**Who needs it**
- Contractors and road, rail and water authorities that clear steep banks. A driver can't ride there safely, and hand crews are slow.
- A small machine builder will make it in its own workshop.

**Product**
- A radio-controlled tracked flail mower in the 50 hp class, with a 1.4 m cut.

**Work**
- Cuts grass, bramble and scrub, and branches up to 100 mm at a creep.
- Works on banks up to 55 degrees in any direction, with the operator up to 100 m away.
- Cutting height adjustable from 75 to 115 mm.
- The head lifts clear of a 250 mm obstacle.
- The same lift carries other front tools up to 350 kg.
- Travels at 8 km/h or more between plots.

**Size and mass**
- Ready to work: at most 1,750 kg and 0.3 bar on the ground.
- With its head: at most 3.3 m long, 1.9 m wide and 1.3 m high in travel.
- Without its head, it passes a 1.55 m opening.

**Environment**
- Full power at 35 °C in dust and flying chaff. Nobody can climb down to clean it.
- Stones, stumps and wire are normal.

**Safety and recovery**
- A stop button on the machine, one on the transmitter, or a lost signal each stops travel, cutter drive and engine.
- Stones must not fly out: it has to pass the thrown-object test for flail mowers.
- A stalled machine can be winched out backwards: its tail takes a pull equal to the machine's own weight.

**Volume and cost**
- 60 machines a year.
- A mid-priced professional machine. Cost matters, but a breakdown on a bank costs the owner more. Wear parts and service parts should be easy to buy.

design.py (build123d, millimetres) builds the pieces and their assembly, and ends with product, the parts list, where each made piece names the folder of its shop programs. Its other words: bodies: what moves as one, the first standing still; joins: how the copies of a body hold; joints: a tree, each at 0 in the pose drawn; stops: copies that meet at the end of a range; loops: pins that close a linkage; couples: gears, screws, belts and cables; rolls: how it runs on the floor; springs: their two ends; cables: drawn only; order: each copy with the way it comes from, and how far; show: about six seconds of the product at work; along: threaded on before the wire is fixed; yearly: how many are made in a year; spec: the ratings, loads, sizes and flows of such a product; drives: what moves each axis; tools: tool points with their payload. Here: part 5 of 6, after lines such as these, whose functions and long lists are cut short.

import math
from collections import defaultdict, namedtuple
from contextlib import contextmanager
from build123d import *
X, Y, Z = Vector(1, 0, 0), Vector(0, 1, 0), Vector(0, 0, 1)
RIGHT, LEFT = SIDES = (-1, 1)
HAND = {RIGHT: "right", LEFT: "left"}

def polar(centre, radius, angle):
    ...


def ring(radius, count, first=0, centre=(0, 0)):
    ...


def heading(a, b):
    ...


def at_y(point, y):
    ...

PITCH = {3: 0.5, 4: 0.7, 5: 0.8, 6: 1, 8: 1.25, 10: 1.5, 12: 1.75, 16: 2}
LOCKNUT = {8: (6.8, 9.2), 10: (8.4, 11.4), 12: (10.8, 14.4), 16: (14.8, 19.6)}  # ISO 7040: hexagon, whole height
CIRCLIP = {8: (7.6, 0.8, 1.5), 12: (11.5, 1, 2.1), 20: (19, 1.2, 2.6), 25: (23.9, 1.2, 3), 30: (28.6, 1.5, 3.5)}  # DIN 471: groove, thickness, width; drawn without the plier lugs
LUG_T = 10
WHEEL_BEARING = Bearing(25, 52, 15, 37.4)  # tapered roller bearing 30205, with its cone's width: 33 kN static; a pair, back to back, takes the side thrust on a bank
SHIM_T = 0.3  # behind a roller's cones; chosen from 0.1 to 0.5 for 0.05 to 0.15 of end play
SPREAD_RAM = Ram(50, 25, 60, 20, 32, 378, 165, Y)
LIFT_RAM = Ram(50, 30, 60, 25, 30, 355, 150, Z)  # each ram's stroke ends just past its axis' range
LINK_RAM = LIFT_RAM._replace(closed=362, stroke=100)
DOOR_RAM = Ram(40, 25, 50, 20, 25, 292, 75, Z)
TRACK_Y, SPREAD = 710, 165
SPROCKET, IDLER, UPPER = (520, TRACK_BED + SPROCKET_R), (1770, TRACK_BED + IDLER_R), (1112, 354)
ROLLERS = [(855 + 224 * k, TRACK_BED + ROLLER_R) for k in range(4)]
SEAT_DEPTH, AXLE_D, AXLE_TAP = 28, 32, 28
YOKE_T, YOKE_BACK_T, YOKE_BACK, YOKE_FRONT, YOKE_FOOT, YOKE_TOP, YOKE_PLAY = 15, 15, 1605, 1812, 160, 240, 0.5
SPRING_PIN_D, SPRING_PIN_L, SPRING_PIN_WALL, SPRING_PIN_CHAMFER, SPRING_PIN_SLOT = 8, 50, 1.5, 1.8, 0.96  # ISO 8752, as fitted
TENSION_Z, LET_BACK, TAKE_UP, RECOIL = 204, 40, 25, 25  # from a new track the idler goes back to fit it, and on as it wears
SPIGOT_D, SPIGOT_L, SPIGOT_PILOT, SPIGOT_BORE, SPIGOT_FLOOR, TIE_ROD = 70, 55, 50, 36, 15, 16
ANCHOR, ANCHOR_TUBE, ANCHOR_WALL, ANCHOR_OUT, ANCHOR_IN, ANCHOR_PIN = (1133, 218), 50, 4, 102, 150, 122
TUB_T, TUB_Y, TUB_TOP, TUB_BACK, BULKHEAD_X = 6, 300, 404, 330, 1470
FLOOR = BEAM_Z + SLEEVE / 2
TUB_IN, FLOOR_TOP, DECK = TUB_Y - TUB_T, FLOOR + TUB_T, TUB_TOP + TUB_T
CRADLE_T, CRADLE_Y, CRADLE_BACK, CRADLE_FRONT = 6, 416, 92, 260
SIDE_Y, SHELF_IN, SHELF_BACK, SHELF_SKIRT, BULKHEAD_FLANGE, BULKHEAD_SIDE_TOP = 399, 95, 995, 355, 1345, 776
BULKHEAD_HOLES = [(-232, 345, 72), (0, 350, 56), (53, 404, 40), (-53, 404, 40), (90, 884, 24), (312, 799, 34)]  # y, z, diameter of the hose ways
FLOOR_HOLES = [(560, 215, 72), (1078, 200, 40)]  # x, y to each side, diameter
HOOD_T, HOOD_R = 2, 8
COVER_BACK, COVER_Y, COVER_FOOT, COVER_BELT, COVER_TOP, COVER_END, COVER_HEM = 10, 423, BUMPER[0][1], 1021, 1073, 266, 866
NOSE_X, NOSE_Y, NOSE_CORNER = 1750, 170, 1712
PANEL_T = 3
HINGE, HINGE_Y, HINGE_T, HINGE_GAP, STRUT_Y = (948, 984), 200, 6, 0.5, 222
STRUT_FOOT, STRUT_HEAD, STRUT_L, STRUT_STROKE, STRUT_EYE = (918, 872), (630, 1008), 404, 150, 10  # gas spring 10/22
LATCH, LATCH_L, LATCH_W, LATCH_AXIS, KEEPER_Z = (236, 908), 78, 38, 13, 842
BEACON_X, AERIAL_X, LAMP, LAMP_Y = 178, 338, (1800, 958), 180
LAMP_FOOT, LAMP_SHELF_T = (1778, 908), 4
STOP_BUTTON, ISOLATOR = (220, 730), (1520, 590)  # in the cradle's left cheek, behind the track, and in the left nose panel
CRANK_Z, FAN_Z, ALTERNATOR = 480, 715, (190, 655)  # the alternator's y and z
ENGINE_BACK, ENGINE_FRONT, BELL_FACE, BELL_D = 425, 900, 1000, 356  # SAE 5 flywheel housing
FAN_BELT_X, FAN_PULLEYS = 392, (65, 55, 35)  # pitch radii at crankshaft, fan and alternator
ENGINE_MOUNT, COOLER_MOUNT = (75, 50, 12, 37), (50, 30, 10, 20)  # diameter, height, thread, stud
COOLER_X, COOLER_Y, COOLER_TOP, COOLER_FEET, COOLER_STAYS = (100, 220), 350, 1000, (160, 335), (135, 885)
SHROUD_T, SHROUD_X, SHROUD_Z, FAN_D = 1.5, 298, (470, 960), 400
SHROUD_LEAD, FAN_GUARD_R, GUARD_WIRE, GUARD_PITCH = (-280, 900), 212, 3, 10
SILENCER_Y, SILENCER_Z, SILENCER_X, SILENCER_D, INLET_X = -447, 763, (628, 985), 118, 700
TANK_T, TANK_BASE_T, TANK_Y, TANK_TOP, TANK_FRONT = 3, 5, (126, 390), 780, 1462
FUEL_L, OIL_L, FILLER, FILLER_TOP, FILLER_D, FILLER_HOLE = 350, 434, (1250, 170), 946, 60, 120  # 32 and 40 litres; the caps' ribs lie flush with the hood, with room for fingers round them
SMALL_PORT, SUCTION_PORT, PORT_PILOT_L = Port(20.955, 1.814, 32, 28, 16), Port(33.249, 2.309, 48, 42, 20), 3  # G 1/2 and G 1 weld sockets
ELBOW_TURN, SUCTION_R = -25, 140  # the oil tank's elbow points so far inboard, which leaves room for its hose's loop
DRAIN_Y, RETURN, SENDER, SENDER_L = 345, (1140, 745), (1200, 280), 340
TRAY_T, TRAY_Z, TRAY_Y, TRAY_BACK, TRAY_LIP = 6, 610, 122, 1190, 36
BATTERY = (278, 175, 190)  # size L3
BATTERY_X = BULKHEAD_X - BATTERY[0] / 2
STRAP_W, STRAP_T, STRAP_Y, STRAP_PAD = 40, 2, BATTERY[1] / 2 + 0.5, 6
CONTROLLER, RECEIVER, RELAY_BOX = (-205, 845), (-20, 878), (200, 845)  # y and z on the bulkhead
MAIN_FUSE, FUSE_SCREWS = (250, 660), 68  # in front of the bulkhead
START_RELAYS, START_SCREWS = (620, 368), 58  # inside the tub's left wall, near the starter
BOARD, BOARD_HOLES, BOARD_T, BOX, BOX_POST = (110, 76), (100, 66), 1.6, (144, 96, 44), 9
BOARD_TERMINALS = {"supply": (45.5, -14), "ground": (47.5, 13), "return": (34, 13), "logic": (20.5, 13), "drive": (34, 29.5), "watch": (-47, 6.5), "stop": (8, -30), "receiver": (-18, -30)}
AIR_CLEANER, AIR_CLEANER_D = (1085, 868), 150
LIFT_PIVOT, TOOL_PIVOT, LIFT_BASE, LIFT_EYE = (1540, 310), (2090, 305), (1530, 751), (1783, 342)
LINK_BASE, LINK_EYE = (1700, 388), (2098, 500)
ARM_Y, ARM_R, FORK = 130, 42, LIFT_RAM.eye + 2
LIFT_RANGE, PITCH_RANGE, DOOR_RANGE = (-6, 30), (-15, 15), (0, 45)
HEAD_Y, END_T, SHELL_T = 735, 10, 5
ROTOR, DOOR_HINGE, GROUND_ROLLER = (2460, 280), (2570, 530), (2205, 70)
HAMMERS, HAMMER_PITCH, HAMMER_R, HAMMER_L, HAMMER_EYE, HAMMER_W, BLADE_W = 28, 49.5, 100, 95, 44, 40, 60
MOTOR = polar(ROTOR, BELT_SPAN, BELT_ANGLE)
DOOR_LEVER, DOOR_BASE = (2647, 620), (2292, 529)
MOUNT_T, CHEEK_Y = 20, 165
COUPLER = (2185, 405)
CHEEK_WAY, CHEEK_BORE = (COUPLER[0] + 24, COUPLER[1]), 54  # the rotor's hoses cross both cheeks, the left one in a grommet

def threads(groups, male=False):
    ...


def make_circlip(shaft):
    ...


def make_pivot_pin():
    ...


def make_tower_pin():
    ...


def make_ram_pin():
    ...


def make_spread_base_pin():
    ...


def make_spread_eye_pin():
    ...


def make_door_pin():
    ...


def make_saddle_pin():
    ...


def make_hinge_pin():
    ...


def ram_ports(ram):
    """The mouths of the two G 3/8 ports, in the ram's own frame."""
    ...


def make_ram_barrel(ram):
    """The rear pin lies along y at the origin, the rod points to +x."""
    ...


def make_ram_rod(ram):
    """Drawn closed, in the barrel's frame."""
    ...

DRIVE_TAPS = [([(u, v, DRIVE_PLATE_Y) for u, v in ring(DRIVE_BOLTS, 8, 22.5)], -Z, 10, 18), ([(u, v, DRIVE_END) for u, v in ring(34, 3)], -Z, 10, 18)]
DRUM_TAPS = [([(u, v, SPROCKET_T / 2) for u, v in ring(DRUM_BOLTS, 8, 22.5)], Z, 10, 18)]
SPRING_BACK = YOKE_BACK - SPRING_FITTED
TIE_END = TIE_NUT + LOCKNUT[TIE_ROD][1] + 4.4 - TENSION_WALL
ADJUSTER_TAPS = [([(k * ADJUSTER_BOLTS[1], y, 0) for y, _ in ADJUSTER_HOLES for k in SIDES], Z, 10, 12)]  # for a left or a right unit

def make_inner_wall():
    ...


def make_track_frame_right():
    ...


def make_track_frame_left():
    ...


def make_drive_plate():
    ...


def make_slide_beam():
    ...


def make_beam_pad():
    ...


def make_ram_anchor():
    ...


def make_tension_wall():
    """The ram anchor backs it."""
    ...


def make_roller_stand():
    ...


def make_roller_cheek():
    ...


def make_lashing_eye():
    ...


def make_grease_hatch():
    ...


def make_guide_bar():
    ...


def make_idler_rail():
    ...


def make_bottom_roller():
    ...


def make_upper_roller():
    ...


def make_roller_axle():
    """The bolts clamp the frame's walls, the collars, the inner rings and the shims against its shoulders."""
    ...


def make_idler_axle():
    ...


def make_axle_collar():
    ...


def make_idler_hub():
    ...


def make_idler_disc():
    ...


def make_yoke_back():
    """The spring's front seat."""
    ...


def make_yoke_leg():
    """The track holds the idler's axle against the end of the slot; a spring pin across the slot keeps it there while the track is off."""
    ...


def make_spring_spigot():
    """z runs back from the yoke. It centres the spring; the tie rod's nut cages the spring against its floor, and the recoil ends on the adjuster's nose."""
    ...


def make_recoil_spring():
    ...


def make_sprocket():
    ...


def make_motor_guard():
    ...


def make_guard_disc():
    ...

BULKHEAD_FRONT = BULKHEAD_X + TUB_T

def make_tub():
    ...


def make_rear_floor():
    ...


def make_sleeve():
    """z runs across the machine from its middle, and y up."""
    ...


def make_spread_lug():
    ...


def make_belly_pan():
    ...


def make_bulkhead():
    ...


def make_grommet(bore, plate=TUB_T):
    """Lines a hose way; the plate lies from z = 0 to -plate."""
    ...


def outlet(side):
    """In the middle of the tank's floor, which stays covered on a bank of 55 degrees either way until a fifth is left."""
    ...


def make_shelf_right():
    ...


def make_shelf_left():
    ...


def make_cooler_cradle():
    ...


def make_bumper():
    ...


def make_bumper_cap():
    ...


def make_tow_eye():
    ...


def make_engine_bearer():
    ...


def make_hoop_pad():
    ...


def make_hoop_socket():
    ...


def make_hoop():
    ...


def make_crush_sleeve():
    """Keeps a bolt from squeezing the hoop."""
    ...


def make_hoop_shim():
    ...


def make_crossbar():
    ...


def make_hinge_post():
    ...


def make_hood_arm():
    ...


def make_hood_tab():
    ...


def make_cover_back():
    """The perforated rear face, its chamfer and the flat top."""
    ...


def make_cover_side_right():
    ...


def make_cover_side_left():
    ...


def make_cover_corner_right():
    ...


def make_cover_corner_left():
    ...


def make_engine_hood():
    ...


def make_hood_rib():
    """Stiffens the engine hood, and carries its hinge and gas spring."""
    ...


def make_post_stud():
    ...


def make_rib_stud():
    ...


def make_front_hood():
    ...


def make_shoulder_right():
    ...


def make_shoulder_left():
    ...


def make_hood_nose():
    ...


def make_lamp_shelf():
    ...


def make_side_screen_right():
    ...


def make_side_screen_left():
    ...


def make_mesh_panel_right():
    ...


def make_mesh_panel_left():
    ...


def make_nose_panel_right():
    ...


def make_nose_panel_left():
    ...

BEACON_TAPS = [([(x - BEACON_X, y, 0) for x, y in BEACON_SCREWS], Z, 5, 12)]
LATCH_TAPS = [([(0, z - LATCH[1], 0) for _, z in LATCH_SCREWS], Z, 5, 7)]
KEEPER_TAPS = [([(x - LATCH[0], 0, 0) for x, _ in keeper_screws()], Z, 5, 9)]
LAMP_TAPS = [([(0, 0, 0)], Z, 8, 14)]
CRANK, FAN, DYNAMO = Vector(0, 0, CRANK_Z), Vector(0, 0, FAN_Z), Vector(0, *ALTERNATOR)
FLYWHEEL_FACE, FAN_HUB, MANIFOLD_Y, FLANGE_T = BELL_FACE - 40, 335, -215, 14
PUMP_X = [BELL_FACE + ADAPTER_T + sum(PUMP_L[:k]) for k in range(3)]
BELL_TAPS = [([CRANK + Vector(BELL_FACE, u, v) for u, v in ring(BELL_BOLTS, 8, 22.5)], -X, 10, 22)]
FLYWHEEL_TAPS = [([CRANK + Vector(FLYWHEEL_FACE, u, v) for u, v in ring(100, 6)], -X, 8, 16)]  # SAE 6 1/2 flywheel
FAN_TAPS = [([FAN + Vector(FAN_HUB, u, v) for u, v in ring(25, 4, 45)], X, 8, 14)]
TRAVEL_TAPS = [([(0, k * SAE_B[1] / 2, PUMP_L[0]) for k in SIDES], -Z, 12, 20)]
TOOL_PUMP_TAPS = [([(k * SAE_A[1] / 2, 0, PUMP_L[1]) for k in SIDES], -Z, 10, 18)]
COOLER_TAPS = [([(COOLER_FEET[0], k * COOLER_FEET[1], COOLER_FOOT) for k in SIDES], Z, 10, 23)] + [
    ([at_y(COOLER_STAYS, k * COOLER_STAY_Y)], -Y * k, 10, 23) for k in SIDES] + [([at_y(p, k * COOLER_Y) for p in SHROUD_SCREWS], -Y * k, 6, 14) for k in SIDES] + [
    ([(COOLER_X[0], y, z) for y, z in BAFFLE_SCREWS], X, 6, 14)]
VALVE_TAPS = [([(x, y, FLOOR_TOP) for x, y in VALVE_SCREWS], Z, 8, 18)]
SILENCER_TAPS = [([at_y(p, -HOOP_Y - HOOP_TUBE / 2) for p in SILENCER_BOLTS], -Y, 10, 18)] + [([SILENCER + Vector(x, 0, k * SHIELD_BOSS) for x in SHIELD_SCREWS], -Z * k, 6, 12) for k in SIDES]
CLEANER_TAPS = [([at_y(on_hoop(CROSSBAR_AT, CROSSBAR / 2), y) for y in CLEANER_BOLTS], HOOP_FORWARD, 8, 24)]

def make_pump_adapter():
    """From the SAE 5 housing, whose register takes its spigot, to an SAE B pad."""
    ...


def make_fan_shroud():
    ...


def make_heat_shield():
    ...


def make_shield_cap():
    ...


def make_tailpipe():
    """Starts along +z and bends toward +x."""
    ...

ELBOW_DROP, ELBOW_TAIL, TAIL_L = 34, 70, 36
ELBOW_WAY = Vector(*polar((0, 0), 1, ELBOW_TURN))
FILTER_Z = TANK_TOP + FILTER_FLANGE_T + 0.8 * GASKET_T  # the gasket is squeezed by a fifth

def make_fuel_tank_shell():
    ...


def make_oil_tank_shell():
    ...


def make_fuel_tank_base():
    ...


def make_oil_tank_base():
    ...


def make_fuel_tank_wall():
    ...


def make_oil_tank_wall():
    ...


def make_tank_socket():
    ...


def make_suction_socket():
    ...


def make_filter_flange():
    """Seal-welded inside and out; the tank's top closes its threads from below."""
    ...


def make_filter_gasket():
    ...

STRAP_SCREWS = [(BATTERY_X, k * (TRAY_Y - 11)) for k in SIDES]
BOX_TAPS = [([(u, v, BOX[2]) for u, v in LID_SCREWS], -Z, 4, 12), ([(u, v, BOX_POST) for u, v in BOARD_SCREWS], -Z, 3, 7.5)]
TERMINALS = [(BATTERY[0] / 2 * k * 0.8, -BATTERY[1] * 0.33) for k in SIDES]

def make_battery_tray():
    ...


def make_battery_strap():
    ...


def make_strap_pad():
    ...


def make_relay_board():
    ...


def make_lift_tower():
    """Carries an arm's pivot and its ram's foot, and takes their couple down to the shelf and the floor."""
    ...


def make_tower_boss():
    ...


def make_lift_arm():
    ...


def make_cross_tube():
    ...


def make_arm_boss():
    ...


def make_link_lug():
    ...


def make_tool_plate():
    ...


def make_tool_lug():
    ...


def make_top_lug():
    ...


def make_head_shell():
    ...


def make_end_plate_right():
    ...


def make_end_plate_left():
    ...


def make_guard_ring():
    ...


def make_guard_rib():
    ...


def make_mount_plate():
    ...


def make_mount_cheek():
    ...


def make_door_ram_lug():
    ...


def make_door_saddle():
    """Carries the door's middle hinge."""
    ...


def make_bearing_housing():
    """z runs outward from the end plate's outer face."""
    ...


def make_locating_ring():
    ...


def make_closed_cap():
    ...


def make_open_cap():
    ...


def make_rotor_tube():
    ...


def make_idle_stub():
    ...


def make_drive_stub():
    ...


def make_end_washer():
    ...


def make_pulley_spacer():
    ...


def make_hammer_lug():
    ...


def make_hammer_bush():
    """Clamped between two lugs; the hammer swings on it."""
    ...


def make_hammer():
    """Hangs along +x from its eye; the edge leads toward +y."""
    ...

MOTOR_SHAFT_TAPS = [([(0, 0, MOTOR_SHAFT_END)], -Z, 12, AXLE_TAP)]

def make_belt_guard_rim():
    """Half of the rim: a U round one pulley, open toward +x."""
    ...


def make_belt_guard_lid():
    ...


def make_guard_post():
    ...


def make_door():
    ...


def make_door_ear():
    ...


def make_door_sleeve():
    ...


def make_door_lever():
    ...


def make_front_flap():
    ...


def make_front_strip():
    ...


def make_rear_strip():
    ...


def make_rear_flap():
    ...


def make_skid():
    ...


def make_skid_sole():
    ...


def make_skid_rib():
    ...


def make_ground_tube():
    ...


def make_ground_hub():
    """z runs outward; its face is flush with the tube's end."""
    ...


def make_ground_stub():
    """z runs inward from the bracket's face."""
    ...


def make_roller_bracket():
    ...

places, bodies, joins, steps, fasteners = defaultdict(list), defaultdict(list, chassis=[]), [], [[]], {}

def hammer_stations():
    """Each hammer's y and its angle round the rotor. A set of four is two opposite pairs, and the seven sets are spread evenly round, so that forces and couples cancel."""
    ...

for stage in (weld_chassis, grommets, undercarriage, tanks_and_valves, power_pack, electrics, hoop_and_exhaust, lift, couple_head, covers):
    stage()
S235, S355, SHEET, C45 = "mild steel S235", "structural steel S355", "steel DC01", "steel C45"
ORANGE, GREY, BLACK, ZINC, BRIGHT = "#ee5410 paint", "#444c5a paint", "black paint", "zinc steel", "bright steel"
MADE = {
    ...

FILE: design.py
    (S235, ORANGE): ["Hood rib", "Rib stud", "Lamp shelf", "Head shell", "Guard ring", "Guard post", "Roof lip"],
    (S355, ORANGE): ["End plate right", "End plate left", "Guard rib", "Mount plate", "Mount cheek", "Door ram lug", "Door saddle", "Bearing housing", "Closed cap", "Open cap", "Torque tube", "Shell rib", "Draw lug"],
    (SHEET, BLACK): ["Heat shield", "Shield cap", "Fan shroud", "Battery strap", "Cooler baffle"],
    (S235, BLACK): ["Tailpipe"],
    (S235, ZINC): ["Front strip", "Rear strip", "End washer", "Locating ring", "Hoop shim", "Wiper plate", "Bearing spacer"],
    (C45, "blackened steel"): ["Hammer bush"],
    (C45, BLACK): ["Bottom roller", "Upper roller", "Sprocket"],
    (C45, ZINC): ["Roller axle", "Idler axle", "Axle collar", "Idler collar", "Ground stub", "Pulley spacer", "Door sleeve"],
    ("alloy steel 42CrMo4", ZINC): ["Pivot pin", "Tower pin", "Ram pin", "Spread base pin", "Spread eye pin", "Door pin", "Saddle pin", "Hinge pin"],
    ("alloy steel 42CrMo4", BLACK): ["Hammer"],
    ("spring steel", BLACK): ["Recoil spring"],
    ("rubber NR", "black rubber"): ["Front flap", "Rear flap", "Strap pad", "Baffle seal"],
    ("rubber NBR", "black rubber"): ["Filter gasket", "Wiper"],
    ("acetal (POM)", "black plastic"): ["Mouth pad", "End pad"],
    ("FR4", "green plastic"): ["Relay board"],
}
ENGINE = "diesel engine, 4 cylinders, liquid-cooled, 36.5 kW at 2800 rpm, SAE 5 housing, with 12 V starter, 60 A alternator and fan guard"
FINAL_DRIVE = "track drive: two-speed axial-piston motor 18/12 cm3, planetary gearbox 25:1, spring brake, 300 bar"
TRAVEL_PUMP = "tandem variable axial-piston pump 2 x 21 cm3, closed loop, 300 bar, 12 V servos, SAE B"
ROTOR_MOTOR = "axial-piston motor 28 cm3 with bearing nose and anti-cavitation valve, 250 bar, SAE B"
GAS_SPRING = "gas strut 1000 N, 150 travel, 22 mm tube, eye ends, damped end stop"
ADJUSTER = f"track adjuster: grease cylinder 48 x {LET_BACK + TAKE_UP} with spring seat, M16 tie rod, and fill and release valve"
VALVE_BLOCK = ("valve block: four 4/3 solenoid valves 12 V 2 A, each with pilot checks and a two-way flow regulator (spread 5.3, lift 5.3, pitch 2, door 1.8 l/min); "
               "a float valve that opens both lift lines to tank on the rams' side of their checks; brake and two-speed valves; "
               "reliefs of 180 bar, 140 bar for the spread and 40 bar for the door; pressure filter")


def bought(name, material, finish, grams, taps=(), **words):
    return {"bought": name, "material": material, "finish": finish, "grams": grams, **({"threads": threads(taps)} if taps else {}), **words}


def bought_ram(piece, ram, finish, grams):
    name = f"hydraulic cylinder {ram.bore}/{ram.rod} x {ram.stroke}, bushed eye ends for {ram.pin} mm pins, 180 bar, with hose-burst valve"
    return {f"{piece} barrel": bought(name, "steel", finish, grams[0]), f"{piece} rod": bought(name, "steel, hard chromed", "chrome", grams[1])}


def bought_mount(mount, grams):
    diameter, height, size, stud = mount
    return bought(f"rubber buffer mount {diameter} x {height} M{size}, stud {stud} mm and tapped hole", "rubber NR on steel plates", "black rubber", grams,
                  threads=threads([([(0, 0, 0)], -Z, size, stud)], True) + threads([([(0, 0, height)], -Z, size, 1.5 * size)]))


def port_fitting(name, port, grams):
    return bought(name, "steel", ZINC, grams, threads=fine_thread(True, port.thread, port.pitch, 0, 2 - port.length))


def fine_thread(male, size, pitch, start, end):
    return [{"male": male, "d": size, "pitch": pitch, "from": [0, 0, start], "to": [0, 0, end]}]


BOUGHT = {
    "Rubber track": bought("rubber track 250 x 72 x 48, steel cords and core bars, high angled lugs", "rubber NR", "#4c484a rubber", 62000),
    "Track motor": bought(FINAL_DRIVE, "cast iron", BLACK, 19000, DRIVE_TAPS),
    "Track drum": bought(FINAL_DRIVE, "steel", BLACK, 12000, DRUM_TAPS),
    "Adjuster barrel": bought(ADJUSTER, "steel", BLACK, 2800, ADJUSTER_TAPS),
    "Adjuster piston": bought(ADJUSTER, "steel, hard chromed", "chrome", 4900, threads=fine_thread(True, TIE_ROD, PITCH[TIE_ROD], TIE_END, TIE_END - 34)),
    "Wheel bearing inner ring": bought("tapered roller bearing 30205, 25 x 52 x 16.25", "bearing steel 100Cr6", BRIGHT, 100),
    "Wheel bearing outer ring": bought("tapered roller bearing 30205, 25 x 52 x 16.25", "bearing steel 100Cr6", BRIGHT, 50),
    "Shim": bought(f"shim ring {WHEEL_BEARING.bore} x {AXLE_D} x {SHIM_T}", "spring steel", BRIGHT, 0.7),
    "Ground bearing inner ring": bought("cylindrical roller bearing NJ205, 25 x 52 x 15", "bearing steel 100Cr6", BRIGHT, 45),
    "Ground bearing outer ring": bought("cylindrical roller bearing NJ205, 25 x 52 x 15", "bearing steel 100Cr6", BRIGHT, 95),
    "Wheel seal": bought("rotary shaft seal 35 x 52 x 7, type AS, nbr", "rubber NBR", "black rubber", 14),
    "Rotor bearing inner ring": bought("sealed spherical roller bearing BS2-2208-2RS, 40 x 80 x 28", "bearing steel 100Cr6", BRIGHT, 190),
    "Rotor bearing outer ring": bought("sealed spherical roller bearing BS2-2208-2RS, 40 x 80 x 28", "bearing steel 100Cr6", BRIGHT, 380),
    "Shaft seal": bought("rotary shaft seal 50 x 72 x 8, type AS, nbr", "rubber NBR", "black rubber", 28),
    "Bush": bought("wrapped bronze bush 30 x 34 x 30 with grease pockets", "phosphor bronze", "bronze", 52),
    "Key": bought("parallel key DIN6885 A 12 x 8 x 50, steel C45", C45, BRIGHT, 36),
    "Spring pin": bought(f"slotted spring pin ISO 8752 {SPRING_PIN_D} x {SPRING_PIN_L}, heavy duty, 42.76 kN", "spring steel", "oiled spring steel", 11.2),
    "Grease nipple": bought("cone-head grease nipple H1, M6", "steel", ZINC, 3, threads=fine_thread(True, 6, 1, 0, -5.5)),
    **{f"Circlip {size}": bought(f"retaining ring for a {size} mm shaft, {clip[1]} thick, to DIN 471", "spring steel", "blackened spring steel", round(size ** 2 / 300, 1)) for size, clip in CIRCLIP.items()},
    **{f"Grommet {bore}": bought(f"push-in grommet, bore {bore}, for {TUB_T} mm plate", "rubber EPDM", "black rubber", round(bore / 10)) for _, _, bore in BULKHEAD_HOLES + FLOOR_HOLES},
    "Cheek grommet": bought(f"push-in grommet, bore {CHEEK_BORE}, for {LUG_T} mm plate", "rubber EPDM", "black rubber", 7),
    **{f"Locknut M{size}": {"bought": f"ISO7040 M{size}"} for size in LOCKNUT},
    **bought_ram("Spread ram", SPREAD_RAM, BLACK, (2800, 1750)),
    **bought_ram("Lift ram", LIFT_RAM, GREY, (2900, 2400)),
    **bought_ram("Link ram", LINK_RAM, GREY, (2550, 2450)),
    **bought_ram("Door ram", DOOR_RAM, GREY, (1400, 1200)),
    "Engine block": bought(ENGINE, "cast iron", "#1d1f22 paint", 128000, BELL_TAPS),
    "Crankshaft": bought(ENGINE, "steel", BLACK, 34000, FLYWHEEL_TAPS),
    "Fan spindle": bought(ENGINE, "steel", BLACK, 1500, FAN_TAPS),
    "Alternator": bought(ENGINE, "aluminium", "aluminium", 3200),
    "Alternator rotor": bought(ENGINE, "steel", ZINC, 750),
    "Injection pump": bought(ENGINE, "aluminium", "aluminium", 6000),
    "Fuel filter": bought(ENGINE, "steel", "white paint", 700),
    "Fan guard": bought(ENGINE, "steel", ZINC, 1400),
    "Fan belt": bought("cogged V-belt AVX13, 12.7 x 10", "rubber", "black rubber", 110),
    "Fan": bought("reversing fan 400 mm, 7 blades, 12 V pitch actuator", "PA6-GF30", "black plastic", 3800),
    "Engine mount": bought_mount(ENGINE_MOUNT, 480),
    "Cooler mount": bought_mount(COOLER_MOUNT, 150),
    "Cooler": bought("combined water and oil cooler, bar and plate, 700 x 560 x 120", "aluminium", BLACK, 24000, COOLER_TAPS),
    "Air cleaner": bought("dry air cleaner 6 inch with bracket and blockage switch", "PP", "black plastic", 2200, CLEANER_TAPS),
    "Silencer": bought("silencer 118 x 360 with bellows and band clamp", S235, BLACK, 4500, SILENCER_TAPS),
    "Coupling": bought("flexible flange coupling SAE 6 1/2, hub splined for SAE B 13 teeth", "PA6-GF30 and steel", "black plastic", 1900),
    "Travel pump": bought(TRAVEL_PUMP, "cast iron", BLACK, 21000, TRAVEL_TAPS),
    "Pump shaft": bought(TRAVEL_PUMP, "steel", BRIGHT, 5200),
    "Tool pump": bought("variable axial-piston pump 28 cm3 with through drive, 250 bar, 12 V servo, SAE B", "cast iron", BLACK, 15000, TOOL_PUMP_TAPS),
    "Gear pump": bought("gear pump 8 cm3, 180 bar, SAE A", "aluminium", "aluminium", 2600),
    "Valve block": bought(VALVE_BLOCK, "steel", ZINC, 12500, VALVE_TAPS),
    "Return filter": bought("tank-top return filter 10 um with blockage switch and temperature sender", "aluminium", "aluminium", 1100),
    "Filler neck": bought("weld-on filler neck M60x2", S235, GREY, 900, threads=fine_thread(True, FILLER_D, 2, FILLER_TOP - TANK_TOP - 16, FILLER_TOP - TANK_TOP)),
    "Filler cap": bought("vented filler cap M60x2 with roll-over valve and tether", "PA6", "black plastic", 80, threads=fine_thread(False, FILLER_D, 2, -14, 0)),
    "Suction elbow": port_fitting("adjustable hose elbow G 1 for 32 mm hose, with sealing ring", SUCTION_PORT, 450),
    "Oil hose tail": port_fitting("hose tail G 1/2 for 13 mm hose, with sealing ring", SMALL_PORT, 75),
    "Fuel hose tail": port_fitting("hose tail G 1/2 for 8 mm hose, with sealing ring", SMALL_PORT, 80),
    "Drain plug": port_fitting("hexagon plug G 1/2, with sealing ring", SMALL_PORT, 80),
    "Level sender": port_fitting(f"capacitive level sender 12 V, G 1/2, {SENDER_L} long, with sealing ring", SMALL_PORT, 300),
    "Rotor motor": bought(ROTOR_MOTOR, "cast iron", BLACK, 12000),
    "Rotor motor shaft": bought(ROTOR_MOTOR, "steel", BRIGHT, 2500, MOTOR_SHAFT_TAPS),
    "Pulley": bought("V-belt pulley SPB 140, 3 grooves, bore 40 with keyway", "cast iron", "blackened steel", 5200),
    "Rotor belt": bought("cogged V-belt XPB 1060, 16.3 x 13", "rubber", "black rubber", 200),
    "Hose coupler": bought("flat-face multi-coupler, 2 x G 3/4 and G 3/8", "steel", ZINC, 1800),
    "Battery": bought("lead-acid battery 12 V 74 Ah, size L3", "PP", "black plastic", 17500),
    "Main fuse": bought("bolt-down fuse 50 A 32 V in covered holder", "PA6", "black plastic", 45),
    "Controller": bought("mobile controller 12 V, CAN, 32 outputs of 3 A, 24 A a supply pin, with tilt sensor, IP67", "aluminium", "aluminium", 900),
    "Start relays": bought("relay module 12 V: starter and glow relays of 70 A, each with a 60 A fuse, IP67", "PA6", "black plastic", 260),
    "Receiver": bought("radio receiver 12 V, CAN, 150 m, two-channel stop output, IP67", "PA6", "yellow plastic", 450),

    "Relay box": bought("enclosure 144 x 96 x 47, IP66", "PC", "grey plastic", 170, BOX_TAPS),
    "Relay lid": bought("enclosure 144 x 96 x 47 lid with gasket", "PC", "grey plastic", 50),
    "Stop button": bought("emergency stop button 22 mm, 40 mm head, twist release, 2 NC", "PA6", "red plastic", 56, threads=fine_thread(True, 22, 1.5, 0, -14)),
    "Isolator": bought("battery isolator 12 V 250 A, 22 mm bush", "PA6", "red plastic", 150, threads=fine_thread(True, 22, 1.5, 0, -14)),
    "Switch nut": bought("hex lock nut M22x1.5", "brass", "nickel", 9, threads=fine_thread(False, 22, 1.5, 0, 5)),
    "Beacon base": bought("LED beacon 12 V 9 W, three-bolt base", "PA6", "black plastic", 380, BEACON_TAPS),
    "Beacon lens": bought("LED beacon 12 V 9 W, three-bolt base", "PC", "#b02810 plastic", 110),
    "Aerial": bought("stub aerial 433 MHz, M16x1.5 stud", "PA6", "black plastic", 70, threads=fine_thread(True, 16, 1.5, 0, -16)),
    "Aerial nut": bought("hex lock nut M16x1.5", "brass", "nickel", 6, threads=fine_thread(False, 16, 1.5, 0, 5)),
    "Work lamp": bought("LED work lamp 12 V 18 W, round 86 mm", "aluminium", BLACK, 420, LAMP_TAPS),
    "Latch base": bought("paddle latch 88 x 38, spring-loaded", "zinc", "chrome", 70, LATCH_TAPS),
    "Latch paddle": bought("paddle latch 88 x 38, spring-loaded", "zinc", "chrome", 110),
    "Latch keeper": bought("keeper for paddle latch", "zinc", "chrome", 35, KEEPER_TAPS),
    "Gas spring tube": bought(GAS_SPRING, S235, BLACK, 178),
    "Gas spring rod": bought(GAS_SPRING, "steel C35", "chrome", 144),
}
joints, loops, stops, couples, drives, springs = [], [], [], [], [], []


def hinge(name, on, point, axis=Y, span=None, moves=None, **words):
    joints.append({"name": name, "type": "hinge", "on": on, "moves": moves or name, "at": list(point), "axis": list(axis), **({"range": list(span)} if span else {}), **words})


def slide(name, on, point, axis, span, moves=None, **words):
    joints.append({"name": name, "type": "slide", "on": on, "moves": moves or name, "at": list(point), "axis": list(axis), "range": list(span), **words})


def stroke(barrel, piston, on, moved, foot, head, closed, travel):
    """A ram or gas spring: it swings on its foot, slides, and closes a loop at its head."""
    length = (head - foot).length
    hinge(barrel, on, foot)
    slide(piston, barrel, head, (head - foot).normalized(), (closed - length, closed + travel - length))
    loops.append({"between": [piston, moved], "at": list(head), "axis": list(Y)})


def drive(joint, fixed, moving, rated, peak, speed, brake):
    """A ram's brake is its pilot checks in the valve block, and its speed what the flow regulator there lets through its rod's side"""
    drives.append({"joint": joint, "by": [fixed, moving], "rated": rated, "peak": peak, "speed": speed, "brake": brake})


for n, side in enumerate(SIDES, 1):
    hand, y = HAND[side], side * TRACK_Y
    slide(f"{hand} spread", "chassis", at_y(ANCHOR, y), Y * side, (-SPREAD, 0), f"{hand} track")
    stops += [{"joint": f"{hand} spread", "at": end, "between": [f"Spread ram rod-{n}", f"Spread ram barrel-{n}"]} for end in (-SPREAD, 0)]
    drive(f"{hand} spread", f"Spread ram barrel-{n}", f"Spread ram rod-{n}", 20600, 27400, 30, True)  # 140 bar pulling and pushing; dragging a track in takes 5 kN, and its greased pads 8.5 kN
    hinge(f"{hand} sprocket", f"{hand} track", at_y(SPROCKET, y))
    drive(f"{hand} sprocket", f"Track motor-{n}", f"Track drum-{n}", 1200, 1800, 990, True)  # 18 cm3 x 25 at 200 and 300 bar; 10 km/h
    slide(f"{hand} tension", f"{hand} track", (SPRING_BACK, y, TENSION_Z), X, (-LET_BACK, TAKE_UP), f"{hand} adjuster", holds_by=[f"Adjuster barrel-{n}", f"Adjuster piston-{n}"],
          after={f"{hand} recoil": -RECOIL})  # against a new track, the piston goes on only as the spring gives
    stops += [{"joint": f"{hand} tension", "at": end, "between": [f"Adjuster piston-{n}", f"Adjuster barrel-{n}"]} for end in (-LET_BACK, TAKE_UP)]
    slide(f"{hand} recoil", f"{hand} adjuster", (YOKE_BACK, y, TENSION_Z), X, (-RECOIL, 0), f"{hand} yoke")
    stops += [{"joint": f"{hand} recoil", "at": -RECOIL, "between": [f"Spring spigot-{n}", f"Adjuster piston-{n}"]}, {"joint": f"{hand} recoil", "at": 0, "between": [f"Spring spigot-{n}", f"Locknut M{TIE_ROD}-{n}"]}]
    springs.append({"copy": f"Recoil spring-{n}", "from": [f"{hand} adjuster", [SPRING_BACK, y, TENSION_Z]], "to": [f"{hand} yoke", [YOKE_BACK, y, TENSION_Z]]})
    hinge(f"{hand} idler", f"{hand} yoke", at_y(IDLER, y))
    couples.append({"follows": f"{hand} idler", "drive": f"{hand} sprocket", "between": [f"Idler disc-{n}", f"Sprocket-{n}"], "belt": f"Rubber track-{n}"})
    for k, centre in enumerate(ROLLERS + [UPPER], 1):
        hinge(f"{hand} roller {k}", f"{hand} track", at_y(centre, y))
        shell = f"Upper roller-{n}" if centre == UPPER else f"Bottom roller-{k + (n - 1) * len(ROLLERS)}"
        couples.append({"follows": f"{hand} roller {k}", "drive": f"{hand} sprocket", "between": [shell, f"Sprocket-{n}"], "belt": f"Rubber track-{n}"})

hinge("crankshaft", "chassis", CRANK + X * ENGINE_FRONT, X)
drive("crankshaft", "Engine block-1", "Crankshaft-1", 124, 150, 16800, False)
hinge("fan", "chassis", FAN + X * FAN_BELT_X, X)
hinge("alternator", "chassis", DYNAMO + X * FAN_BELT_X, X)
couples += [{"follows": joint, "drive": "crankshaft", "between": [pulley_copy, "Crankshaft-1"], "belt": "Fan belt-1"} for joint, pulley_copy in (("fan", "Fan spindle-1"), ("alternator", "Alternator rotor-1"))]

hinge("lift", "chassis", at_y(LIFT_PIVOT, 0), -Y, LIFT_RANGE, "lift frame")
drive("lift", "Lift ram barrel-1", "Lift ram rod-1", 7500, 9600, 9, True)  # both rams, though one is named: each pulls 22.6 kN on a lever of 0.21 m or more
hinge("pitch", "lift frame", at_y(TOOL_PIVOT, 0), -Y, PITCH_RANGE, "head")
drive("pitch", "Link ram barrel-1", "Link ram rod-1", 3000, 3800, 8, True)  # 22.6 kN on 0.17 m or more
hinge("door", "head", at_y(DOOR_HINGE, 0), -Y, DOOR_RANGE)
drive("door", "Door ram barrel-1", "Door ram rod-1", 160, 200, 25, True)  # 40 bar: 3 kN on 0.068 m or more
for side in SIDES:
    stroke(f"{HAND[side]} lift barrel", f"{HAND[side]} lift rod", "chassis", "lift frame", at_y(LIFT_BASE, side * ARM_Y), at_y(LIFT_EYE, side * ARM_Y), LIFT_RAM.closed, LIFT_RAM.stroke)
stroke("top link barrel", "top link rod", "lift frame", "head", at_y(LINK_BASE, 0), at_y(LINK_EYE, 0), LINK_RAM.closed, LINK_RAM.stroke)
stroke("door barrel", "door rod", "head", "door", at_y(DOOR_BASE, 0), at_y(DOOR_LEVER, 0), DOOR_RAM.closed, DOOR_RAM.stroke)
hinge("rotor motor", "head", at_y(MOTOR, HEAD_Y), -Y)
drive("rotor motor", "Rotor motor-1", "Rotor motor shaft-1", 80, 105, 15000, False)  # 2500 rpm: 51 m/s at the hammers' edges
hinge("rotor", "head", at_y(ROTOR, 0), -Y)
couples.append({"follows": "rotor", "drive": "rotor motor", "between": ["Pulley-1", "Pulley-2"], "belt": "Rotor belt-2"})
for k, (y, angle) in enumerate(hammer_stations(), 1):
    hinge(f"hammer {k}", "rotor", at_y(polar(ROTOR, HAMMER_R, angle), y), slack=True)
hinge("ground roller", "head", at_y(GROUND_ROLLER, 0))

STRUT_ARMS = math.dist(HINGE, STRUT_FOOT), math.dist(HINGE, STRUT_HEAD)
HOOD_OPEN = math.degrees(math.acos((STRUT_ARMS[0] ** 2 + STRUT_ARMS[1] ** 2 - STRUT_L ** 2) / (2 * STRUT_ARMS[0] * STRUT_ARMS[1]))) - (heading(HINGE, STRUT_FOOT) - heading(HINGE, STRUT_HEAD)) % 360
hinge("hood", "chassis", at_y(HINGE, 0), Y, (0, HOOD_OPEN), after={f"{hand} latch": 40 for hand in HAND.values()}, holds_by=["Gas spring tube-1", "Gas spring rod-1"])
stops += [{"joint": "hood", "at": 0, "between": ["Cover back-1", "Bumper-1"]}, {"joint": "hood", "at": HOOD_OPEN, "between": ["Gas spring rod-1", "Gas spring tube-1"]}]
for n, side in enumerate(SIDES, 1):
    stroke(f"{HAND[side]} gas tube", f"{HAND[side]} gas rod", "hood", "chassis", at_y(STRUT_HEAD, side * STRUT_Y), at_y(STRUT_FOOT, side * STRUT_Y), STRUT_L - STRUT_STROKE, STRUT_STROKE)
    hinge(f"{HAND[side]} latch", "hood", at_y(LATCH, side * (COVER_Y + HOOD_T + LATCH_AXIS)), X * side, (0, 40), holds_by=[f"Latch base-{n}", f"Latch paddle-{n}"])

cables = []


def cable(d, finish, *way):
    """way: points on the chassis, and before the points that ride on another body, its name. The first two and the last two give the ends' directions."""
    body, points = "chassis", []
    for item in way:
        if isinstance(item, str):
            body = item
        else:
            points.append((body, Vector(item)))
    runs = [(b[1] - a[1]).normalized() for a, b in zip(points, points[1:])]
    ways = [runs[0], *((a + b).normalized() for a, b in zip(runs, runs[1:])), runs[-1]]
    cables.append({"d": d, "finish": finish, "through": [[on, list(point), list(along)] for (on, point), along in zip(points, ways)]})


def port(ram, number, which, off=0):
    """A point so far off a port of the numbered ram; which is 0 at the piston's side, 1 at the rod's."""
    sizes = {"Spread": SPREAD_RAM, "Lift": LIFT_RAM, "Link": LINK_RAM, "Door": DOOR_RAM}[ram]
    return (places[f"{ram} ram barrel"][number - 1] * Pos(ram_ports(sizes)[which] + sizes.ports * off)).position


# Hoses and wiring, without their crimped ends and clips
# Oil: the tank feeds the pumps; each travel pump drives its track motor in a closed loop (300 bar, 59 l/min) and the tool pump the rotor motor (250 bar, 70 l/min);
# the gear pump (180 bar, 22 l/min) feeds the valve block, which works the rams and lifts the track brakes; its return runs through the cooler and the filter.
# The lift rams have no valve of their own that holds: in float both their lines lie open to tank, and the head rides on its roller.
HOSE, RED, SLEEVED = "black rubber", "red plastic", "aluminium"
for n, k in enumerate(SIDES, 1):
    track, section = f"{HAND[k]} track", PUMP_X[0] + 95 + 70 * (n - 1)
    for j in SIDES:  # to the track motor
        cable(20, HOSE, (section + 16 * j, k * 30, 418), (section - 20 + 16 * j, k * 55, 365 - 12 * j), (1000, k * 150, 306 - 12 * j), (720, k * 165, 335 - 12 * j), (600 + 14 * j, k * 195, 315 - 8 * j),
              (556 + 12 * j, k * 215, FLOOR), (580 + 10 * j, k * 280, 185 + 12 * j), (665, k * 400, 185 + 14 * j), track, (640, k * 500, 210 + 16 * j), (578, k * 515, 210 + 16 * j))
    pilots = [[(1201, k * (12 + 12 * j), 290), (1120, k * (46 + 12 * j), 285)] for j in (0, 1)]  # brake release and second speed, from the valve block
    case_drain = [(1142, k * 12, 418), (1136, k * 18, 360), (1090, k * 80, 302)]  # into the travel pump's case, which lies open to the tank
    for j, start in enumerate([*pilots, case_drain]):
        cable(10, HOSE, *start, (985, k * (104 + 12 * j), 274), (720, k * (120 + 12 * j), 276), (600 - 14 * j, k * 205, 292), (574 - 13 * j, k * 236, FLOOR),
              (622 - 10 * j, k * 296, 218), (676, k * 410, 222 + 11 * j), track, (630, k * (508 + 12 * j), 246), (578, k * (508 + 12 * j), 242))
    for j in (0, 1):
        mouth = port("Spread", n, j)
        cable(12, HOSE, (1215 + 30 * j, k * 50, 292), (1190 + 20 * j, k * (115 + 10 * j), 305), (1110, k * (190 + 20 * j), 315), (1076, k * (192 + 16 * j), FLOOR), (1076, k * (150 + 100 * j), 220), mouth)
        barrel, inboard = f"{HAND[k]} lift barrel", Y * (-k * (72 - 14 * j))
        cable(12, HOSE, (1329, k * (30 + 14 * j), 296), (1398, k * (46 + 14 * j), 342), (1434, k * (46 + 14 * j), 392), (BULKHEAD_X, k * (46 + 14 * j), 404), (1560, k * (50 + 14 * j), 470),
              barrel, port("Lift", n, j, 30) + inboard, port("Lift", n, j, 45) + inboard * 0.3, port("Lift", n, j))
for j in (0, 1):
    y = 16 * j - 8
    cable(12, HOSE, (1329, y, 325), (1400, y, 342), (BULKHEAD_X, y, 342), (1590, y, 400), "lift frame", (1680, y, 470), "top link barrel", port("Link", 1, j, 48) + X * -50 + Y * y, port("Link", 1, j))
    cable(12, HOSE, (1329, y, 340), (1400, y, 358), (BULKHEAD_X, y, 358), (1545, 5 * y, 368), "lift frame", (1700, 8 * y, 366), (1950, 8 * y, 350), (2060, 8 * y, 390),
          "head", (2112, 8 * y, 520), (2190, 5 * y, 605),
          "door barrel", port("Door", 1, j, 48) + X * -50 + Y * y, port("Door", 1, j))
for d, x, dy, dz in ((24, 1325, -13, 9), (24, 1355, 13, 9), (14, 1380, 0, -15)):  # flow, return and drain of the rotor motor; a bow behind the bulkhead pays out as the head goes down
    coupler = Vector(COUPLER[0] - 44, -CHEEK_Y - 50 + dy, COUPLER[1] + dz)
    cable(d, HOSE, (x, -58, 424), (x - 14, -100, 363 + dz), (x - 18, -165, 345 + dz), (1385 + dy, -225 + dy, 345 + dz), (BULKHEAD_X, -232 + dy, 345 + dz), (1590, -226 + dy, 360 + dz), (1712, -215 + dy, 388 + dz), "lift frame", (1900, -215 + dy, 406 + dz),
          "head", coupler - X * 60, coupler)
    cable(d, HOSE, "head", (CHEEK_WAY[0] + dy, -CHEEK_Y - LUG_T / 2, COUPLER[1] + dz - 2), (CHEEK_WAY[0] + dy, CHEEK_Y + 20, COUPLER[1] + dz - 2),
          (MOTOR[0] + 1.5 * dy, 440, MOTOR[1] + dz), (MOTOR[0] + 1.5 * dy, HEAD_Y - 200, MOTOR[1] + dz))
cable(58, SLEEVED, (1500, -232, 346), (1590, -226, 360), (1712, -215, 388), "lift frame", (1900, -215, 406), "head", (COUPLER[0] - 104, -215, COUPLER[1]), (COUPLER[0] - 70, -215, COUPLER[1]))  # spiral guard
SUCTION = Vector(*outlet(LEFT), DECK - SUCTION_PORT.length - ELBOW_DROP) + ELBOW_WAY * ELBOW_TAIL
TAIL_TIP = SMALL_PORT.length + 9 + TAIL_L
LOOP = polar((SUCTION.X, SUCTION.Y), SUCTION_R, ELBOW_TURN - 90)
cable(42, HOSE, *[(*polar(LOOP, SUCTION_R, ELBOW_TURN + 90 - turn), SUCTION.Z + rise) for turn, rise in ((0, 0), (10, 1), (40, 7), (70, 19), (100, 33), (130, 41), (154, 43))])  # suction, 32 bore, in a loop that lets the engine shake
cable(14, HOSE, (1215, 56, 528), (1262, 92, 556), (1315, 94, 540), (1330, 68, 515))  # charge oil to the tool pump
cable(20, HOSE, (1130, 20, 542), (1132, 4, 640), (1138, 6, 715), at_y(RETURN, 45), at_y(RETURN, TANK_Y[0] - TAIL_TIP))  # the pumps' and the rotor motor's case drain, straight to the tank
cable(12, HOSE, (1290, 0, 536), (1284, 0, 570), (1252, 0, 588), (1221, 0, 574), (1215, 0, 542))  # joins the two pumps' cases
cable(28, HOSE, (1230, 56, 455), (1262, 87, 455), (1305, 98, 455), (1355, 98, 455), (1405, 82, 455), (1438, 38, 455))  # the gear pump's suction, 19 bore
cable(14, HOSE, (1425, 20, 428), (1404, 25, 370), (1329, 25, 335))
cable(20, HOSE, (1201, 30, 330), (1120, 130, 350), (1010, 168, 362), (880, 172, 362), (560, 165, 366), (400, 165, 368), (300, 190, 440), (COOLER_X[1], 200, 452))
cable(20, HOSE, (COOLER_X[1], 250, 982), (330, 262, 975), (560, 270, 900), (850, 270, 800), (990, 262, 798), (1073, 235, FILTER_Z + 28))
cable(13, HOSE, (*outlet(RIGHT), DECK - TAIL_TIP), (1278, -258, 318), (1230, -260, 305), (1140, -258, 345), (1055, -245, 372), (1015, -230, 430), (1005, -200, 590), (900, -205, 685), (790, -190, 699))  # fuel
cable(13, HOSE, (790, -170, 524), (900, -195, 600), (1010, -150, 690), (1060, -60, 735), (1105, -15, 748), at_y(RETURN, -35), at_y(RETURN, TAIL_TIP - TANK_Y[0]))  # fuel return
cable(34, HOSE, (COOLER_X[1], -150, 980), (330, -140, 982), (420, -100, 910), (ENGINE_BACK + 15, -80, 800))  # coolant
cable(32, HOSE, (COOLER_X[1], -170, 452), (330, -170, 452), (ENGINE_BACK - 14, -170, 470))
cable(44, HOSE, (AIR_CLEANER[0] - 84, 105, AIR_CLEANER[1] + 26), (930, 118, 905), (850, 142, 880), (824, 150, SILENCER_Z + 60))  # intake air

# Rails: 12 V from the 74 Ah battery and the 60 A alternator, through the 250 A isolator; the engine's block is the return, and the chassis is bonded to it. The starter takes 200 A by 35 mm2.
# Currents are at 12 V, and in brackets at the alternator's 14.2 V. A 50 A main fuse beside the isolator feeds the relay board (30 A at most) by 6 mm2.
# The logic rail, 8.1 A (9.6) on a 15 A fuse, feeds controller (0.3 A), beacon (0.8 A), lamps (3 A), throttle (2 A) and fan pitch (2 A); the receiver (0.2 A) has a 1 A resetting fuse.
# The drive rail, 17 A (20.1) on a 30 A fuse, lies behind two 30 A stop relays in series, whose coils hang on the stop button's two contacts and the receiver's two stop outputs.
# It feeds a travel servo a side (1.2 A), tool servo (1.2 A), fuel solenoid (1 A), the brake, float and two-speed valves and three ram valves at once (2 A each), and the start relays' coils (0.4 A).
# Without it the pumps centre, the brakes close and the engine stops. The controller reads the rail behind each relay, and won't start if a contact has stuck.
# The start relays switch the starter's solenoid (40 A) and the glow plugs (44 A) from the starter's stud, by 6 mm2.
# 25 of the controller's 32 outputs are used, each by its own lead: travel 4, tool 1, rams 8, brake, float, two-speed, fuel, starter, glow, throttle 2, fan 2, beacon, lamps.
# Its inputs are the engine's speed, oil pressure and coolant senders, the filters' switches, oil temperature and both tanks' levels; the receiver speaks to it by CAN.
PLUS, MINUS = [Vector(BATTERY_X + x, y, TRAY_Z + BATTERY[2] - 1) for x, y in reversed(TERMINALS)]
PLUG, RADIO = Vector(BULKHEAD_X - 52, *CONTROLLER), Vector(BULKHEAD_X - 48, *RECEIVER)
SWITCH, BUTTON_BACK = at_y(ISOLATOR, SIDE_Y + PANEL_T - 50), at_y(STOP_BUTTON, CRADLE_Y - 47)
WAY_OUT, GROMMET = Vector(BULKHEAD_X + 3, *BULKHEAD_HOLES[-1][:2]), Vector(BULKHEAD_X - 26, RELAY_BOX[0] - BOX[0] / 2 - 7, RELAY_BOX[1] - 22)


def into_box(terminal):
    """From outside the relay box, through its grommet, to one of the board's terminals."""
    (u, v), (dx, dz) = BOARD_TERMINALS[terminal], dict(zip(BOARD_TERMINALS, [(0, 0), *ring(7.5, len(BOARD_TERMINALS) - 1)]))[terminal]
    over_relays = [(BULKHEAD_X - BOX[2] + 7, RELAY_BOX[0] - along, RELAY_BOX[1] + v) for along in (30, u + 12)] if u < 0 else []
    return GROMMET + Vector(dx, -25, dz), GROMMET + Vector(dx, 10, dz), *over_relays, (BULKHEAD_X - BOX_POST - BOARD_T - 12, RELAY_BOX[0] - u, RELAY_BOX[1] + v)


cable(11, RED, PLUS, (1405, -10, 822), (1385, 150, 795), (1400, 295, 792), WAY_OUT + Vector(0, -7, -6), (1530, 300, 740), (1520, 290, 625), SWITCH + Z * 5)
cable(11, RED, SWITCH - Z * 5, (1540, 275, 610), (1550, 310, 740), WAY_OUT + Vector(0, 7, -6), (1380, 325, 792), (1015, 312, 794), (965, 270, 730), (930, 200, 610), (890, 170, 584))
cable(11, HOSE, MINUS, (1170, -60, 790), (1060, -60, 700), (960, -55, 649))
cable(8, RED, (567, 190, 655), (640, 195, 645), (730, 175, 592), (790, 170, 584))
FUSE = Vector(BULKHEAD_FRONT + 15, *MAIN_FUSE)
cable(7, RED, SWITCH + X * 6, (1515, 300, 585), (1496, 256, 596), FUSE - Z * 26)
cable(8, HOSE, MINUS, (1215, -100, 812), (1262, -112, 740), (1300, -110, 640), (*STRAP_SCREWS[0], TRAY_Z + STRAP_T + 4))  # bonds the chassis
cable(7, RED, FUSE + Z * 26, (1498, 262, 730), (1505, 300, 790), WAY_OUT + Vector(0, -5, 8), (1395, 290, 812), (1390, 130, 812), *into_box("supply"))
cable(6, HOSE, BUTTON_BACK, BUTTON_BACK + Vector(20, -8, 2), (305, 360, 745), (350, 315, 755), (450, 280, 760), (900, 284, 760), (1010, 296, 805), (1200, 302, 815), (1360, 290, 824), (1380, 130, 824), *into_box("stop"))
for j, terminal in enumerate(("drive", "logic", "return", "watch")):  # both rails and their return by 4 mm2, and the two sense leads
    cable(5, HOSE, PLUG + Vector(0, 22, 9 - 6 * j), (1385, -150, 849 - 6 * j), (1400, -20, 838 - 6 * j), *into_box(terminal))
cable(6, HOSE, RADIO + Y * 20, (1395, 20, 868), (1410, 65, 840), *into_box("receiver"))
cable(6, HOSE, MINUS, (1250, -20, 822), (1370, 40, 815), *into_box("ground"))
cable(5, HOSE, PLUG + Vector(0, 12, 8), (1385, -160, 866), (1385, -70, 880), RADIO - Y * 20)
for j, end in enumerate([(PUMP_X[0] + x, y, CRANK_Z + 100) for x in (70, 165) for y in (-45, 45)] + [(PUMP_X[1] + 70, 30, CRANK_Z + 100)]):
    down = Vector(1162 + 4 * j, -100, 700)
    cable(5, HOSE, PLUG + Vector(0, 12 - 6 * j, -8), (1370, -170, 818 + j), (1250, -112, 812 + j), (1172 + 3 * j, -105, 785), down, (1130 + 5 * j, -70, 598), Vector(end) + Vector(-35, -10, 16), end)
cable(8, HOSE, PLUG + Vector(0, -18, -8), (1360, -160, 800), (1230, -112, 800), (1140, -114, 792), (1100, -112, 730), (1095, -108, 560), (1130, -80, 400), (1217, -70, FLOOR_TOP + 81))  # valves
for j, end in enumerate([[(900, -250, 570), (806, -222, 500)], [(900, -200, 640), (750, -218, 515)], [(945, -95, 735), (890, -50, 745)]]):  # throttle, fuel solenoid, senders
    cable(6, HOSE, PLUG + Vector(0, -24 + 7 * j, 0), (1340, -235, 805), (1130, -232, 795), (1020, -215 + 8 * j, 720), *end)
RELAY_PLUG = at_y(START_RELAYS, TUB_IN - 46)
cable(6, HOSE, PLUG, (1340, -130, 830), (1190, 40, 815), (1100, 90, 740), (1020, 105, 700), (940, 215, 620), (800, 250, 480), (670, 228, 395), RELAY_PLUG + X * 20)  # the start relays' coils
cable(7, RED, (790, 170, 584), (765, 205, 595), (700, 238, 500), (635, 226, 400), RELAY_PLUG + X * 6)  # their supply
cable(7, RED, RELAY_PLUG - X * 6, (622, 224, 405), (690, 250, 510), (790, 225, 610), (840, 190, 598))  # starter solenoid
cable(7, RED, RELAY_PLUG - X * 20, (600, 224, 405), (605, 190, 560), (610, 130, 690), (610, 108, 726))  # glow plugs
cable(5, HOSE, PLUG + Vector(0, -28, 4), (1340, -262, 852), (1225, -SENDER[1], 848), (SENDER[0], -SENDER[1], TANK_TOP + SMALL_PORT.length + 23))  # fuel level
cable(5, HOSE, PLUG + Vector(0, 4, 4), (1345, -115, 844), (1215, 90, 842), (1190, 240, 850), (*SENDER, TANK_TOP + SMALL_PORT.length + 23))  # oil level
cable(5, HOSE, PLUG + Vector(0, 6, 0), (1345, -120, 838), (1210, 100, 830), (1165, 205, 832), (1147, 225, FILTER_Z + 35))  # return filter
cable(5, HOSE, PLUG + Vector(0, -24, 8), (1340, -250, 830), (1130, -250, 805), (990, -180, 790), (925, -110, 805), (850, -82, 866), (560, -88, 868), (400, -255, 890), (SHROUD_X, *SHROUD_LEAD),
      (248, -250, 875), (240, -40, FAN_Z + 25), (246, 0, FAN_Z), (FAN_HUB - 66, 0, FAN_Z))  # fan pitch; the slip ring's still half is drawn with the fan
for k in SIDES:
    cable(5, HOSE, PLUG + Vector(0, 6 * k, 8), (1380, -150, 880), (1375, 30, 890), (1430, 88 + 4 * k, 886), (BULKHEAD_X, 90 + 4 * k, 884), (1580, 60 + 40 * k, 878), (1700, k * (NOSE_Y - 45), LAMP_FOOT[1] - 30),
          (NOSE_X, k * (NOSE_Y - 40), LAMP_FOOT[1] - 30), (1800, k * 150, 885), (1812, k * 170, 905), (1800, k * LAMP_Y, 916))
cable(5, HOSE, PLUG + Vector(0, -12, 8), (1370, -150, 890), (1200, -60, 950), (1000, -40, 975), "hood", (880, -40, 985), (480, -40, 1040), (230, -20, 1040), (BEACON_X + 6, 0, 1055), (BEACON_X, 0, COVER_TOP + HOOD_T))
cable(5, HOSE, RADIO, (1370, -15, 895), (1200, 0, 950), (1000, 10, 975), "hood", (880, 10, 985), (480, 5, 1035), (360, 0, 1035), (AERIAL_X, 0, COVER_TOP - 14))
cable(5, HOSE, PLUG + Vector(0, 2, 6), (1345, -110, 854), (1225, 60, 864), at_y(AIR_CLEANER, 100) + X * (AIR_CLEANER_D / 2))  # the air cleaner's switch


def copies(piece, shape):
    return [place * shape for place in places[piece]]


if __name__ == "__main__":
    assembly = Compound(children=[
        *copies("Tub", make_tub()),  # Tub
        *copies("Sleeve", make_sleeve()),  # Sleeve
        *copies("Spread lug", make_spread_lug()),  # Spread lug
        *copies("Rear floor", make_rear_floor()),  # Rear floor
        *copies("Engine bearer", make_engine_bearer()),  # Engine bearer
        *copies("Bumper", make_bumper()),  # Bumper
        *copies("Bumper cap", make_bumper_cap()),  # Bumper cap
        *copies("Tow eye", make_tow_eye()),  # Tow eye
        *copies("Cooler cradle", make_cooler_cradle()),  # Cooler cradle
        *copies("Bulkhead", make_bulkhead()),  # Bulkhead
        *copies("Shelf right", make_shelf_right()),  # Shelf right
        *copies("Hoop pad", make_hoop_pad()),  # Hoop pad
        *copies("Hoop socket", make_hoop_socket()),  # Hoop socket
        *copies("Hood tab", make_hood_tab()),  # Hood tab
        *copies("Shelf left", make_shelf_left()),  # Shelf left
        *copies("Lift tower", make_lift_tower()),  # Lift tower
        *copies("Tower boss", make_tower_boss()),  # Tower boss
        *copies("Spread base pin", make_spread_base_pin()),  # Spread base pin
        *copies("Track frame right", make_track_frame_right()),  # Track frame right
        *copies("Inner wall", make_inner_wall()),  # Inner wall
        *copies("Drive plate", make_drive_plate()),  # Drive plate
        *copies("Tension wall", make_tension_wall()),  # Tension wall
        *copies("Ram anchor", make_ram_anchor()),  # Ram anchor
        *copies("Beam pad", make_beam_pad()),  # Beam pad
        *copies("Slide beam", make_slide_beam()),  # Slide beam
        *copies("Roller stand", make_roller_stand()),  # Roller stand
        *copies("Lashing eye", make_lashing_eye()),  # Lashing eye
        *copies("Recoil spring", make_recoil_spring()),  # Recoil spring
        *copies("Idler rail", make_idler_rail()),  # Idler rail
        *copies("Idler hub", make_idler_hub()),  # Idler hub
        *copies("Idler disc", make_idler_disc()),  # Idler disc
        *copies("Axle collar", make_axle_collar()),  # Axle collar
        *copies("Yoke back", make_yoke_back()),  # Yoke back
        *copies("Yoke leg", make_yoke_leg()),  # Yoke leg
        *copies("Spring spigot", make_spring_spigot()),  # Spring spigot
        *copies("Idler axle", make_idler_axle()),  # Idler axle
        *copies("Guide bar", make_guide_bar()),  # Guide bar
        *copies("Roller cheek", make_roller_cheek()),  # Roller cheek
        *copies("Bottom roller", make_bottom_roller()),  # Bottom roller
        *copies("Roller axle", make_roller_axle()),  # Roller axle
        *copies("Upper roller", make_upper_roller()),  # Upper roller
        *copies("Grease hatch", make_grease_hatch()),  # Grease hatch
        *copies("Sprocket", make_sprocket()),  # Sprocket
        *copies("Motor guard", make_motor_guard()),  # Motor guard
        *copies("Guard disc", make_guard_disc()),  # Guard disc
        *copies("Spread eye pin", make_spread_eye_pin()),  # Spread eye pin
        *copies("Track frame left", make_track_frame_left()),  # Track frame left
        *copies("Belly pan", make_belly_pan()),  # Belly pan
        *copies("Fuel tank shell", make_fuel_tank_shell()),  # Fuel tank shell
        *copies("Fuel tank wall", make_fuel_tank_wall()),  # Fuel tank wall
        *copies("Fuel tank base", make_fuel_tank_base()),  # Fuel tank base
        *copies("Tank socket", make_tank_socket()),  # Tank socket
        *copies("Oil tank shell", make_oil_tank_shell()),  # Oil tank shell
        *copies("Oil tank wall", make_oil_tank_wall()),  # Oil tank wall
        *copies("Oil tank base", make_oil_tank_base()),  # Oil tank base
        *copies("Suction socket", make_suction_socket()),  # Suction socket
        *copies("Filter flange", make_filter_flange()),  # Filter flange
        *copies("Filter gasket", make_filter_gasket()),  # Filter gasket
        *copies("Pump adapter", make_pump_adapter()),  # Pump adapter
        *copies("Fan shroud", make_fan_shroud()),  # Fan shroud
        *copies("Battery tray", make_battery_tray()),  # Battery tray
        *copies("Battery strap", make_battery_strap()),  # Battery strap
        *copies("Strap pad", make_strap_pad()),  # Strap pad
        *copies("Relay board", make_relay_board()),  # Relay board
        *copies("Hoop", make_hoop()),  # Hoop
        *copies("Crush sleeve", make_crush_sleeve()),  # Crush sleeve
        *copies("Crossbar", make_crossbar()),  # Crossbar
        *copies("Hinge post", make_hinge_post()),  # Hinge post
        *copies("Post stud", make_post_stud()),  # Post stud
        *copies("Hood arm", make_hood_arm()),  # Hood arm
        *copies("Hoop shim", make_hoop_shim()),  # Hoop shim
        *copies("Tailpipe", make_tailpipe()),  # Tailpipe
        *copies("Heat shield", make_heat_shield()),  # Heat shield
        *copies("Shield cap", make_shield_cap()),  # Shield cap
        *copies("Cross tube", make_cross_tube()),  # Cross tube

        *copies("Link lug", make_link_lug()),  # Link lug
        *copies("Lift arm", make_lift_arm()),  # Lift arm
        *copies("Arm boss", make_arm_boss()),  # Arm boss
        *copies("Pivot pin", make_pivot_pin()),  # Pivot pin
        *copies("Tower pin", make_tower_pin()),  # Tower pin
        *copies("Ram pin", make_ram_pin()),  # Ram pin
        *copies("Head shell", make_head_shell()),  # Head shell
        *copies("End plate right", make_end_plate_right()),  # End plate right
        *copies("End plate left", make_end_plate_left()),  # End plate left
        *copies("Guard ring", make_guard_ring()),  # Guard ring
        *copies("Guard rib", make_guard_rib()),  # Guard rib
        *copies("Mount cheek", make_mount_cheek()),  # Mount cheek
        *copies("Door ram lug", make_door_ram_lug()),  # Door ram lug
        *copies("Door saddle", make_door_saddle()),  # Door saddle
        *copies("Mount plate", make_mount_plate()),  # Mount plate
        *copies("Rear flap", make_rear_flap()),  # Rear flap
        *copies("Rear strip", make_rear_strip()),  # Rear strip
        *copies("Rotor tube", make_rotor_tube()),  # Rotor tube
        *copies("Idle stub", make_idle_stub()),  # Idle stub
        *copies("Drive stub", make_drive_stub()),  # Drive stub
        *copies("Hammer lug", make_hammer_lug()),  # Hammer lug
        *copies("Hammer", make_hammer()),  # Hammer
        *copies("Hammer bush", make_hammer_bush()),  # Hammer bush
        *copies("Bearing housing", make_bearing_housing()),  # Bearing housing
        *copies("End washer", make_end_washer()),  # End washer
        *copies("Closed cap", make_closed_cap()),  # Closed cap
        *copies("Locating ring", make_locating_ring()),  # Locating ring
        *copies("Pulley spacer", make_pulley_spacer()),  # Pulley spacer
        *copies("Open cap", make_open_cap()),  # Open cap
        *copies("Belt guard lid", make_belt_guard_lid()),  # Belt guard lid
        *copies("Guard post", make_guard_post()),  # Guard post
        *copies("Belt guard rim", make_belt_guard_rim()),  # Belt guard rim
        *copies("Ground tube", make_ground_tube()),  # Ground tube
        *copies("Ground hub", make_ground_hub()),  # Ground hub
        *copies("Ground stub", make_ground_stub()),  # Ground stub
        *copies("Roller bracket", make_roller_bracket()),  # Roller bracket
        *copies("Skid", make_skid()),  # Skid
        *copies("Skid sole", make_skid_sole()),  # Skid sole
        *copies("Skid rib", make_skid_rib()),  # Skid rib
        *copies("Door", make_door()),  # Door
        *copies("Door ear", make_door_ear()),  # Door ear
        *copies("Door lever", make_door_lever()),  # Door lever
        *copies("Front flap", make_front_flap()),  # Front flap
        *copies("Front strip", make_front_strip()),  # Front strip
        *copies("Door sleeve", make_door_sleeve()),  # Door sleeve
        *copies("Saddle pin", make_saddle_pin()),  # Saddle pin
        *copies("Door pin", make_door_pin()),  # Door pin
        *copies("Tool plate", make_tool_plate()),  # Tool plate
        *copies("Tool lug", make_tool_lug()),  # Tool lug
        *copies("Top lug", make_top_lug()),  # Top lug
        *copies("Mesh panel right", make_mesh_panel_right()),  # Mesh panel right
        *copies("Nose panel right", make_nose_panel_right()),  # Nose panel right
        *copies("Side screen right", make_side_screen_right()),  # Side screen right
        *copies("Mesh panel left", make_mesh_panel_left()),  # Mesh panel left
        *copies("Nose panel left", make_nose_panel_left()),  # Nose panel left
        *copies("Side screen left", make_side_screen_left()),  # Side screen left
        *copies("Cover back", make_cover_back()),  # Cover back
        *copies("Cover side right", make_cover_side_right()),  # Cover side right
        *copies("Cover side left", make_cover_side_left()),  # Cover side left
        *copies("Cover corner right", make_cover_corner_right()),  # Cover corner right
        *copies("Cover corner left", make_cover_corner_left()),  # Cover corner left
        *copies("Engine hood", make_engine_hood()),  # Engine hood
        *copies("Hood rib", make_hood_rib()),  # Hood rib
        *copies("Rib stud", make_rib_stud()),  # Rib stud
        *copies("Hinge pin", make_hinge_pin()),  # Hinge pin
        *copies("Front hood", make_front_hood()),  # Front hood
        *copies("Shoulder right", make_shoulder_right()),  # Shoulder right
        *copies("Shoulder left", make_shoulder_left()),  # Shoulder left
        *copies("Hood nose", make_hood_nose()),  # Hood nose
        *copies("Lamp shelf", make_lamp_shelf()),  # Lamp shelf
        *copies("Grommet 72", make_grommet(72)),  # Grommet 72
        *copies("Grommet 56", make_grommet(56)),  # Grommet 56
        *copies("Grommet 40", make_grommet(40)),  # Grommet 40
        *copies("Grommet 24", make_grommet(24)),  # Grommet 24
        *copies("Grommet 34", make_grommet(34)),  # Grommet 34
        *copies("Spread ram barrel", make_ram_barrel(SPREAD_RAM)),  # Spread ram barrel
        *copies("Spread ram rod", make_ram_rod(SPREAD_RAM)),  # Spread ram rod
        *copies("Circlip 20", make_circlip(20)),  # Circlip 20
